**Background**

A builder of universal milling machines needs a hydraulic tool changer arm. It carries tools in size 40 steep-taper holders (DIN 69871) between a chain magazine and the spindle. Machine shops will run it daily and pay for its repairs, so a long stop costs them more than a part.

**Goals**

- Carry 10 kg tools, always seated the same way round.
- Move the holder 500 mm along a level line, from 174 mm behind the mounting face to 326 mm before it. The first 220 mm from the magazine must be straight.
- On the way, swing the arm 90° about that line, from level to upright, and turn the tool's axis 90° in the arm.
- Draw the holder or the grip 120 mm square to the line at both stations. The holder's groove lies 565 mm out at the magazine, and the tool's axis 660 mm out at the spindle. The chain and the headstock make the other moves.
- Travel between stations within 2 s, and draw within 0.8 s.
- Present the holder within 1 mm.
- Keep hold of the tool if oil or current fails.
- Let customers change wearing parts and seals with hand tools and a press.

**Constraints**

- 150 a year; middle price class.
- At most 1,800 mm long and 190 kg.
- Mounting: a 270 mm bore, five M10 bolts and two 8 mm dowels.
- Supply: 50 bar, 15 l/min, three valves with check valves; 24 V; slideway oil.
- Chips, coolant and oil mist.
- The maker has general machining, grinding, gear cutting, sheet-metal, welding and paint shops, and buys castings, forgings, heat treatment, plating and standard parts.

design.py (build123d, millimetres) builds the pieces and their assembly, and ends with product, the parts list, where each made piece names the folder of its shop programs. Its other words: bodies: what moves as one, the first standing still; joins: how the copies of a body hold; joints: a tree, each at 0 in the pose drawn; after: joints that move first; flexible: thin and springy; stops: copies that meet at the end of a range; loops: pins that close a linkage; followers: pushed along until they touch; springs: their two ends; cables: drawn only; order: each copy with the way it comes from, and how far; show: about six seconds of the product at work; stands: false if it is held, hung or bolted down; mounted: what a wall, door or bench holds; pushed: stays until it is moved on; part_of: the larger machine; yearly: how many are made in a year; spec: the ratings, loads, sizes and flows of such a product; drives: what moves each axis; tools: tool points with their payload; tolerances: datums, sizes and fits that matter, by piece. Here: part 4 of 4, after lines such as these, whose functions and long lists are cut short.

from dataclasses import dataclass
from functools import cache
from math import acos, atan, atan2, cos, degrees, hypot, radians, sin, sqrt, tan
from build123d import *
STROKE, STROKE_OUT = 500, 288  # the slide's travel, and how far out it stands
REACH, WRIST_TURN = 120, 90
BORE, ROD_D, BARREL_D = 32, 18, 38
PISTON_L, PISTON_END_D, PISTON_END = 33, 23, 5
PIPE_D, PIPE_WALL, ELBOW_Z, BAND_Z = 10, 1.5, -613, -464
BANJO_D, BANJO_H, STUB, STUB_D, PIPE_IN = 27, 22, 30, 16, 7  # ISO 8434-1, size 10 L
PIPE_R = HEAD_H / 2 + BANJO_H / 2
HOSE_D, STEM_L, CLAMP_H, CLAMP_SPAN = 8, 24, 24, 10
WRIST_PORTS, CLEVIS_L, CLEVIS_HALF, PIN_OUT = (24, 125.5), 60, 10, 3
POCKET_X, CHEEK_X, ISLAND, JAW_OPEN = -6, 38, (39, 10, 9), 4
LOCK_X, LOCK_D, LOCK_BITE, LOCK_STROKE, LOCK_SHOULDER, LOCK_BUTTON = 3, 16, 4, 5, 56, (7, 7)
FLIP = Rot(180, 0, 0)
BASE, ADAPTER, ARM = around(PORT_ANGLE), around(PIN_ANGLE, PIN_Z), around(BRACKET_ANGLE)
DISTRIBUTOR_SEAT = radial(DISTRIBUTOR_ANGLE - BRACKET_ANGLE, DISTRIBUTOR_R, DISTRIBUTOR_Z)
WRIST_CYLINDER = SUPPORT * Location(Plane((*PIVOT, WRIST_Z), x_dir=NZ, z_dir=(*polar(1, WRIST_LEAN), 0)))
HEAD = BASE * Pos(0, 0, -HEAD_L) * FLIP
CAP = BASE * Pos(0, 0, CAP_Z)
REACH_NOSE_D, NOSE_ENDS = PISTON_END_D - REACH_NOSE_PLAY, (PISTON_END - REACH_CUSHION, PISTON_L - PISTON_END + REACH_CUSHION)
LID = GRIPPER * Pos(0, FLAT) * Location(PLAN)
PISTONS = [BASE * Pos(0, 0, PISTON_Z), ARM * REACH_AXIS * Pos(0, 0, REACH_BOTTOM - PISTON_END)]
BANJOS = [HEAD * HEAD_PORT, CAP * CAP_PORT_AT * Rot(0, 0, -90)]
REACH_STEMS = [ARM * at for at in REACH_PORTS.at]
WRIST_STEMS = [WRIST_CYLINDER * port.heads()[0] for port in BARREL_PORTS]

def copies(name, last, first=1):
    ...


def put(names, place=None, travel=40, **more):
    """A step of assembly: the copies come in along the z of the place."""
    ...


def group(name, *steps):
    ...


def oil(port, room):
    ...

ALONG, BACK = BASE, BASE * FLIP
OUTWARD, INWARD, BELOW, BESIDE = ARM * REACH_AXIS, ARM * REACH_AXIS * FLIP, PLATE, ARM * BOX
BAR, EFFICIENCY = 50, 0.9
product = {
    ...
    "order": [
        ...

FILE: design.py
        group("jaws", put("Jaw-1"), put("Jaw spring-1", BACK, 15), put("Jaw-2", BACK, 15)),
        group("gripper", put("Gripper body-1"), put("Tool key-1", BESIDE), put("Key screw-1", BESIDE * FLIP, 100), put("Core plug-1", BESIDE * FLIP, 15),
              put(copies("Jaw pin", 2), LID), put("Lock pin-1", LID, 65), put("@jaws", LID, 25), put("Lock spring-1", LID, 45),
              put("Gripper lid-1", LID, 15), put(copies("Lid screw", 3), LID, 25)),
        put(copies("Gripper dowel", 2), OUTWARD, 20), put("@gripper", OUTWARD, 60), put("Gripper bolt-1", OUTWARD, 80),
        put("Trip nut-1", OUTWARD, 10), put("Trip screw-1", OUTWARD, 30), put("Catch pusher-1", BESIDE, 30),
        group("pipe", put("Pipe-1"), put("Union nut-1", ALONG, 25), put("Union nut-2", BACK, 25), put("Head banjo-1", ALONG, 20), put("Elbow-1", BACK, 20)),
        put("@pipe", BANJOS[0], 30), put("Cap banjo-1", BANJOS[0], 20), put(copies("Banjo bolt", 2), BANJOS[0], 40), put("Pipe band-1", in_place="tied"),
        group("distributor", put("Oil distributor-1"), put("Outlet ring-1", ARM * DISTRIBUTOR_SEAT * FLIP, 10)),
        put("@distributor", ARM * DISTRIBUTOR_SEAT, 30), put(copies("Distributor screw", 2), ARM * DISTRIBUTOR_SEAT), put(copies("Oil elbow", 2), INWARD, 20),
        put(["Oil elbow-3", *copies("Reach hose stem", 2), "Junction box-1", "Hose clamp-1"], BESIDE, 20), put([*copies("Box screw", 2), "Clamp screw-1"], BESIDE, 45),
        put(copies("End switch", 4), BESIDE, 45), put(copies("Switch nut", 4), BESIDE, 35),
        put("Bulkhead-1", ALONG, 20), put(copies("Bulkhead screw", 2), ALONG, 20), put(copies("Bulkhead union", 5) + copies("Bulkhead socket", 2), BESIDE, 30),
        put(copies("Bulkhead nut", 7), BESIDE * FLIP, 20),
    ],
    "show": [{"move": {"slide": -STROKE_OUT, "reach": REACH}, "seconds": 1}, {"move": {"lock": LOCK_STROKE}, "seconds": 0.15},
             {"move": {"inner jaw": JAW_OPEN, "outer jaw": JAW_OPEN}, "seconds": 0.2}, {"move": {"inner jaw": 0, "outer jaw": 0}, "seconds": 0.2},
             {"move": {"lock": 0, "reach": 0}, "seconds": 0.7}, {"move": {"slide": STROKE - STROKE_OUT, "wrist": WRIST_TURN}, "seconds": 1.8},
             {"move": {"reach": REACH, "lock": LOCK_STROKE}, "seconds": 0.7}, {"move": {"reach": REACH - 15, "inner jaw": JAW_OPEN, "outer jaw": JAW_OPEN}, "seconds": 0.2},
             {"move": {"reach": REACH - 40, "inner jaw": 0, "outer jaw": 0}, "seconds": 0.2}, {"move": {"reach": 0, "lock": 0}, "seconds": 0.5},
             {"move": {"slide": 0, "wrist": 0}, "seconds": 1.1}],
    "tolerances": {"together": [["Drum", "Column"]]},
    "spec": {"grams": 172000,
             "loads": [{"in": copy, "bar": BAR} for copy in ("Barrel-1", "Pipe-1", "Wrist barrel-1")],
             "flows": [oil(BANJOS[1] * Pos(STUB - 3, 0, BANJO_H / 2), CAP * Pos(0, 0, 60)),
                       oil(BASE * Pos(PIPE_R, STUB - 5, ELBOW_Z), HEAD * Pos(BORE / 2 - 3, 0, 40)),
                       *[oil(stem * Pos(0, 0, STEM_L - 3), PISTONS[1] * Pos(0, y, z)) for stem, (y, z) in zip(REACH_STEMS, ((PISTON_END_D / 2 - 1, NOSE_ENDS[0] - 2), (BORE / 2 - 2.5, 90)))],
                       *[oil(stem * Pos(0, 0, STEM_L - 3), WRIST_CYLINDER * Pos(x, 0, z)) for stem, (x, z) in zip(WRIST_STEMS, ((0, WRIST_PORTS[0]), (9, 90)))]]},
}
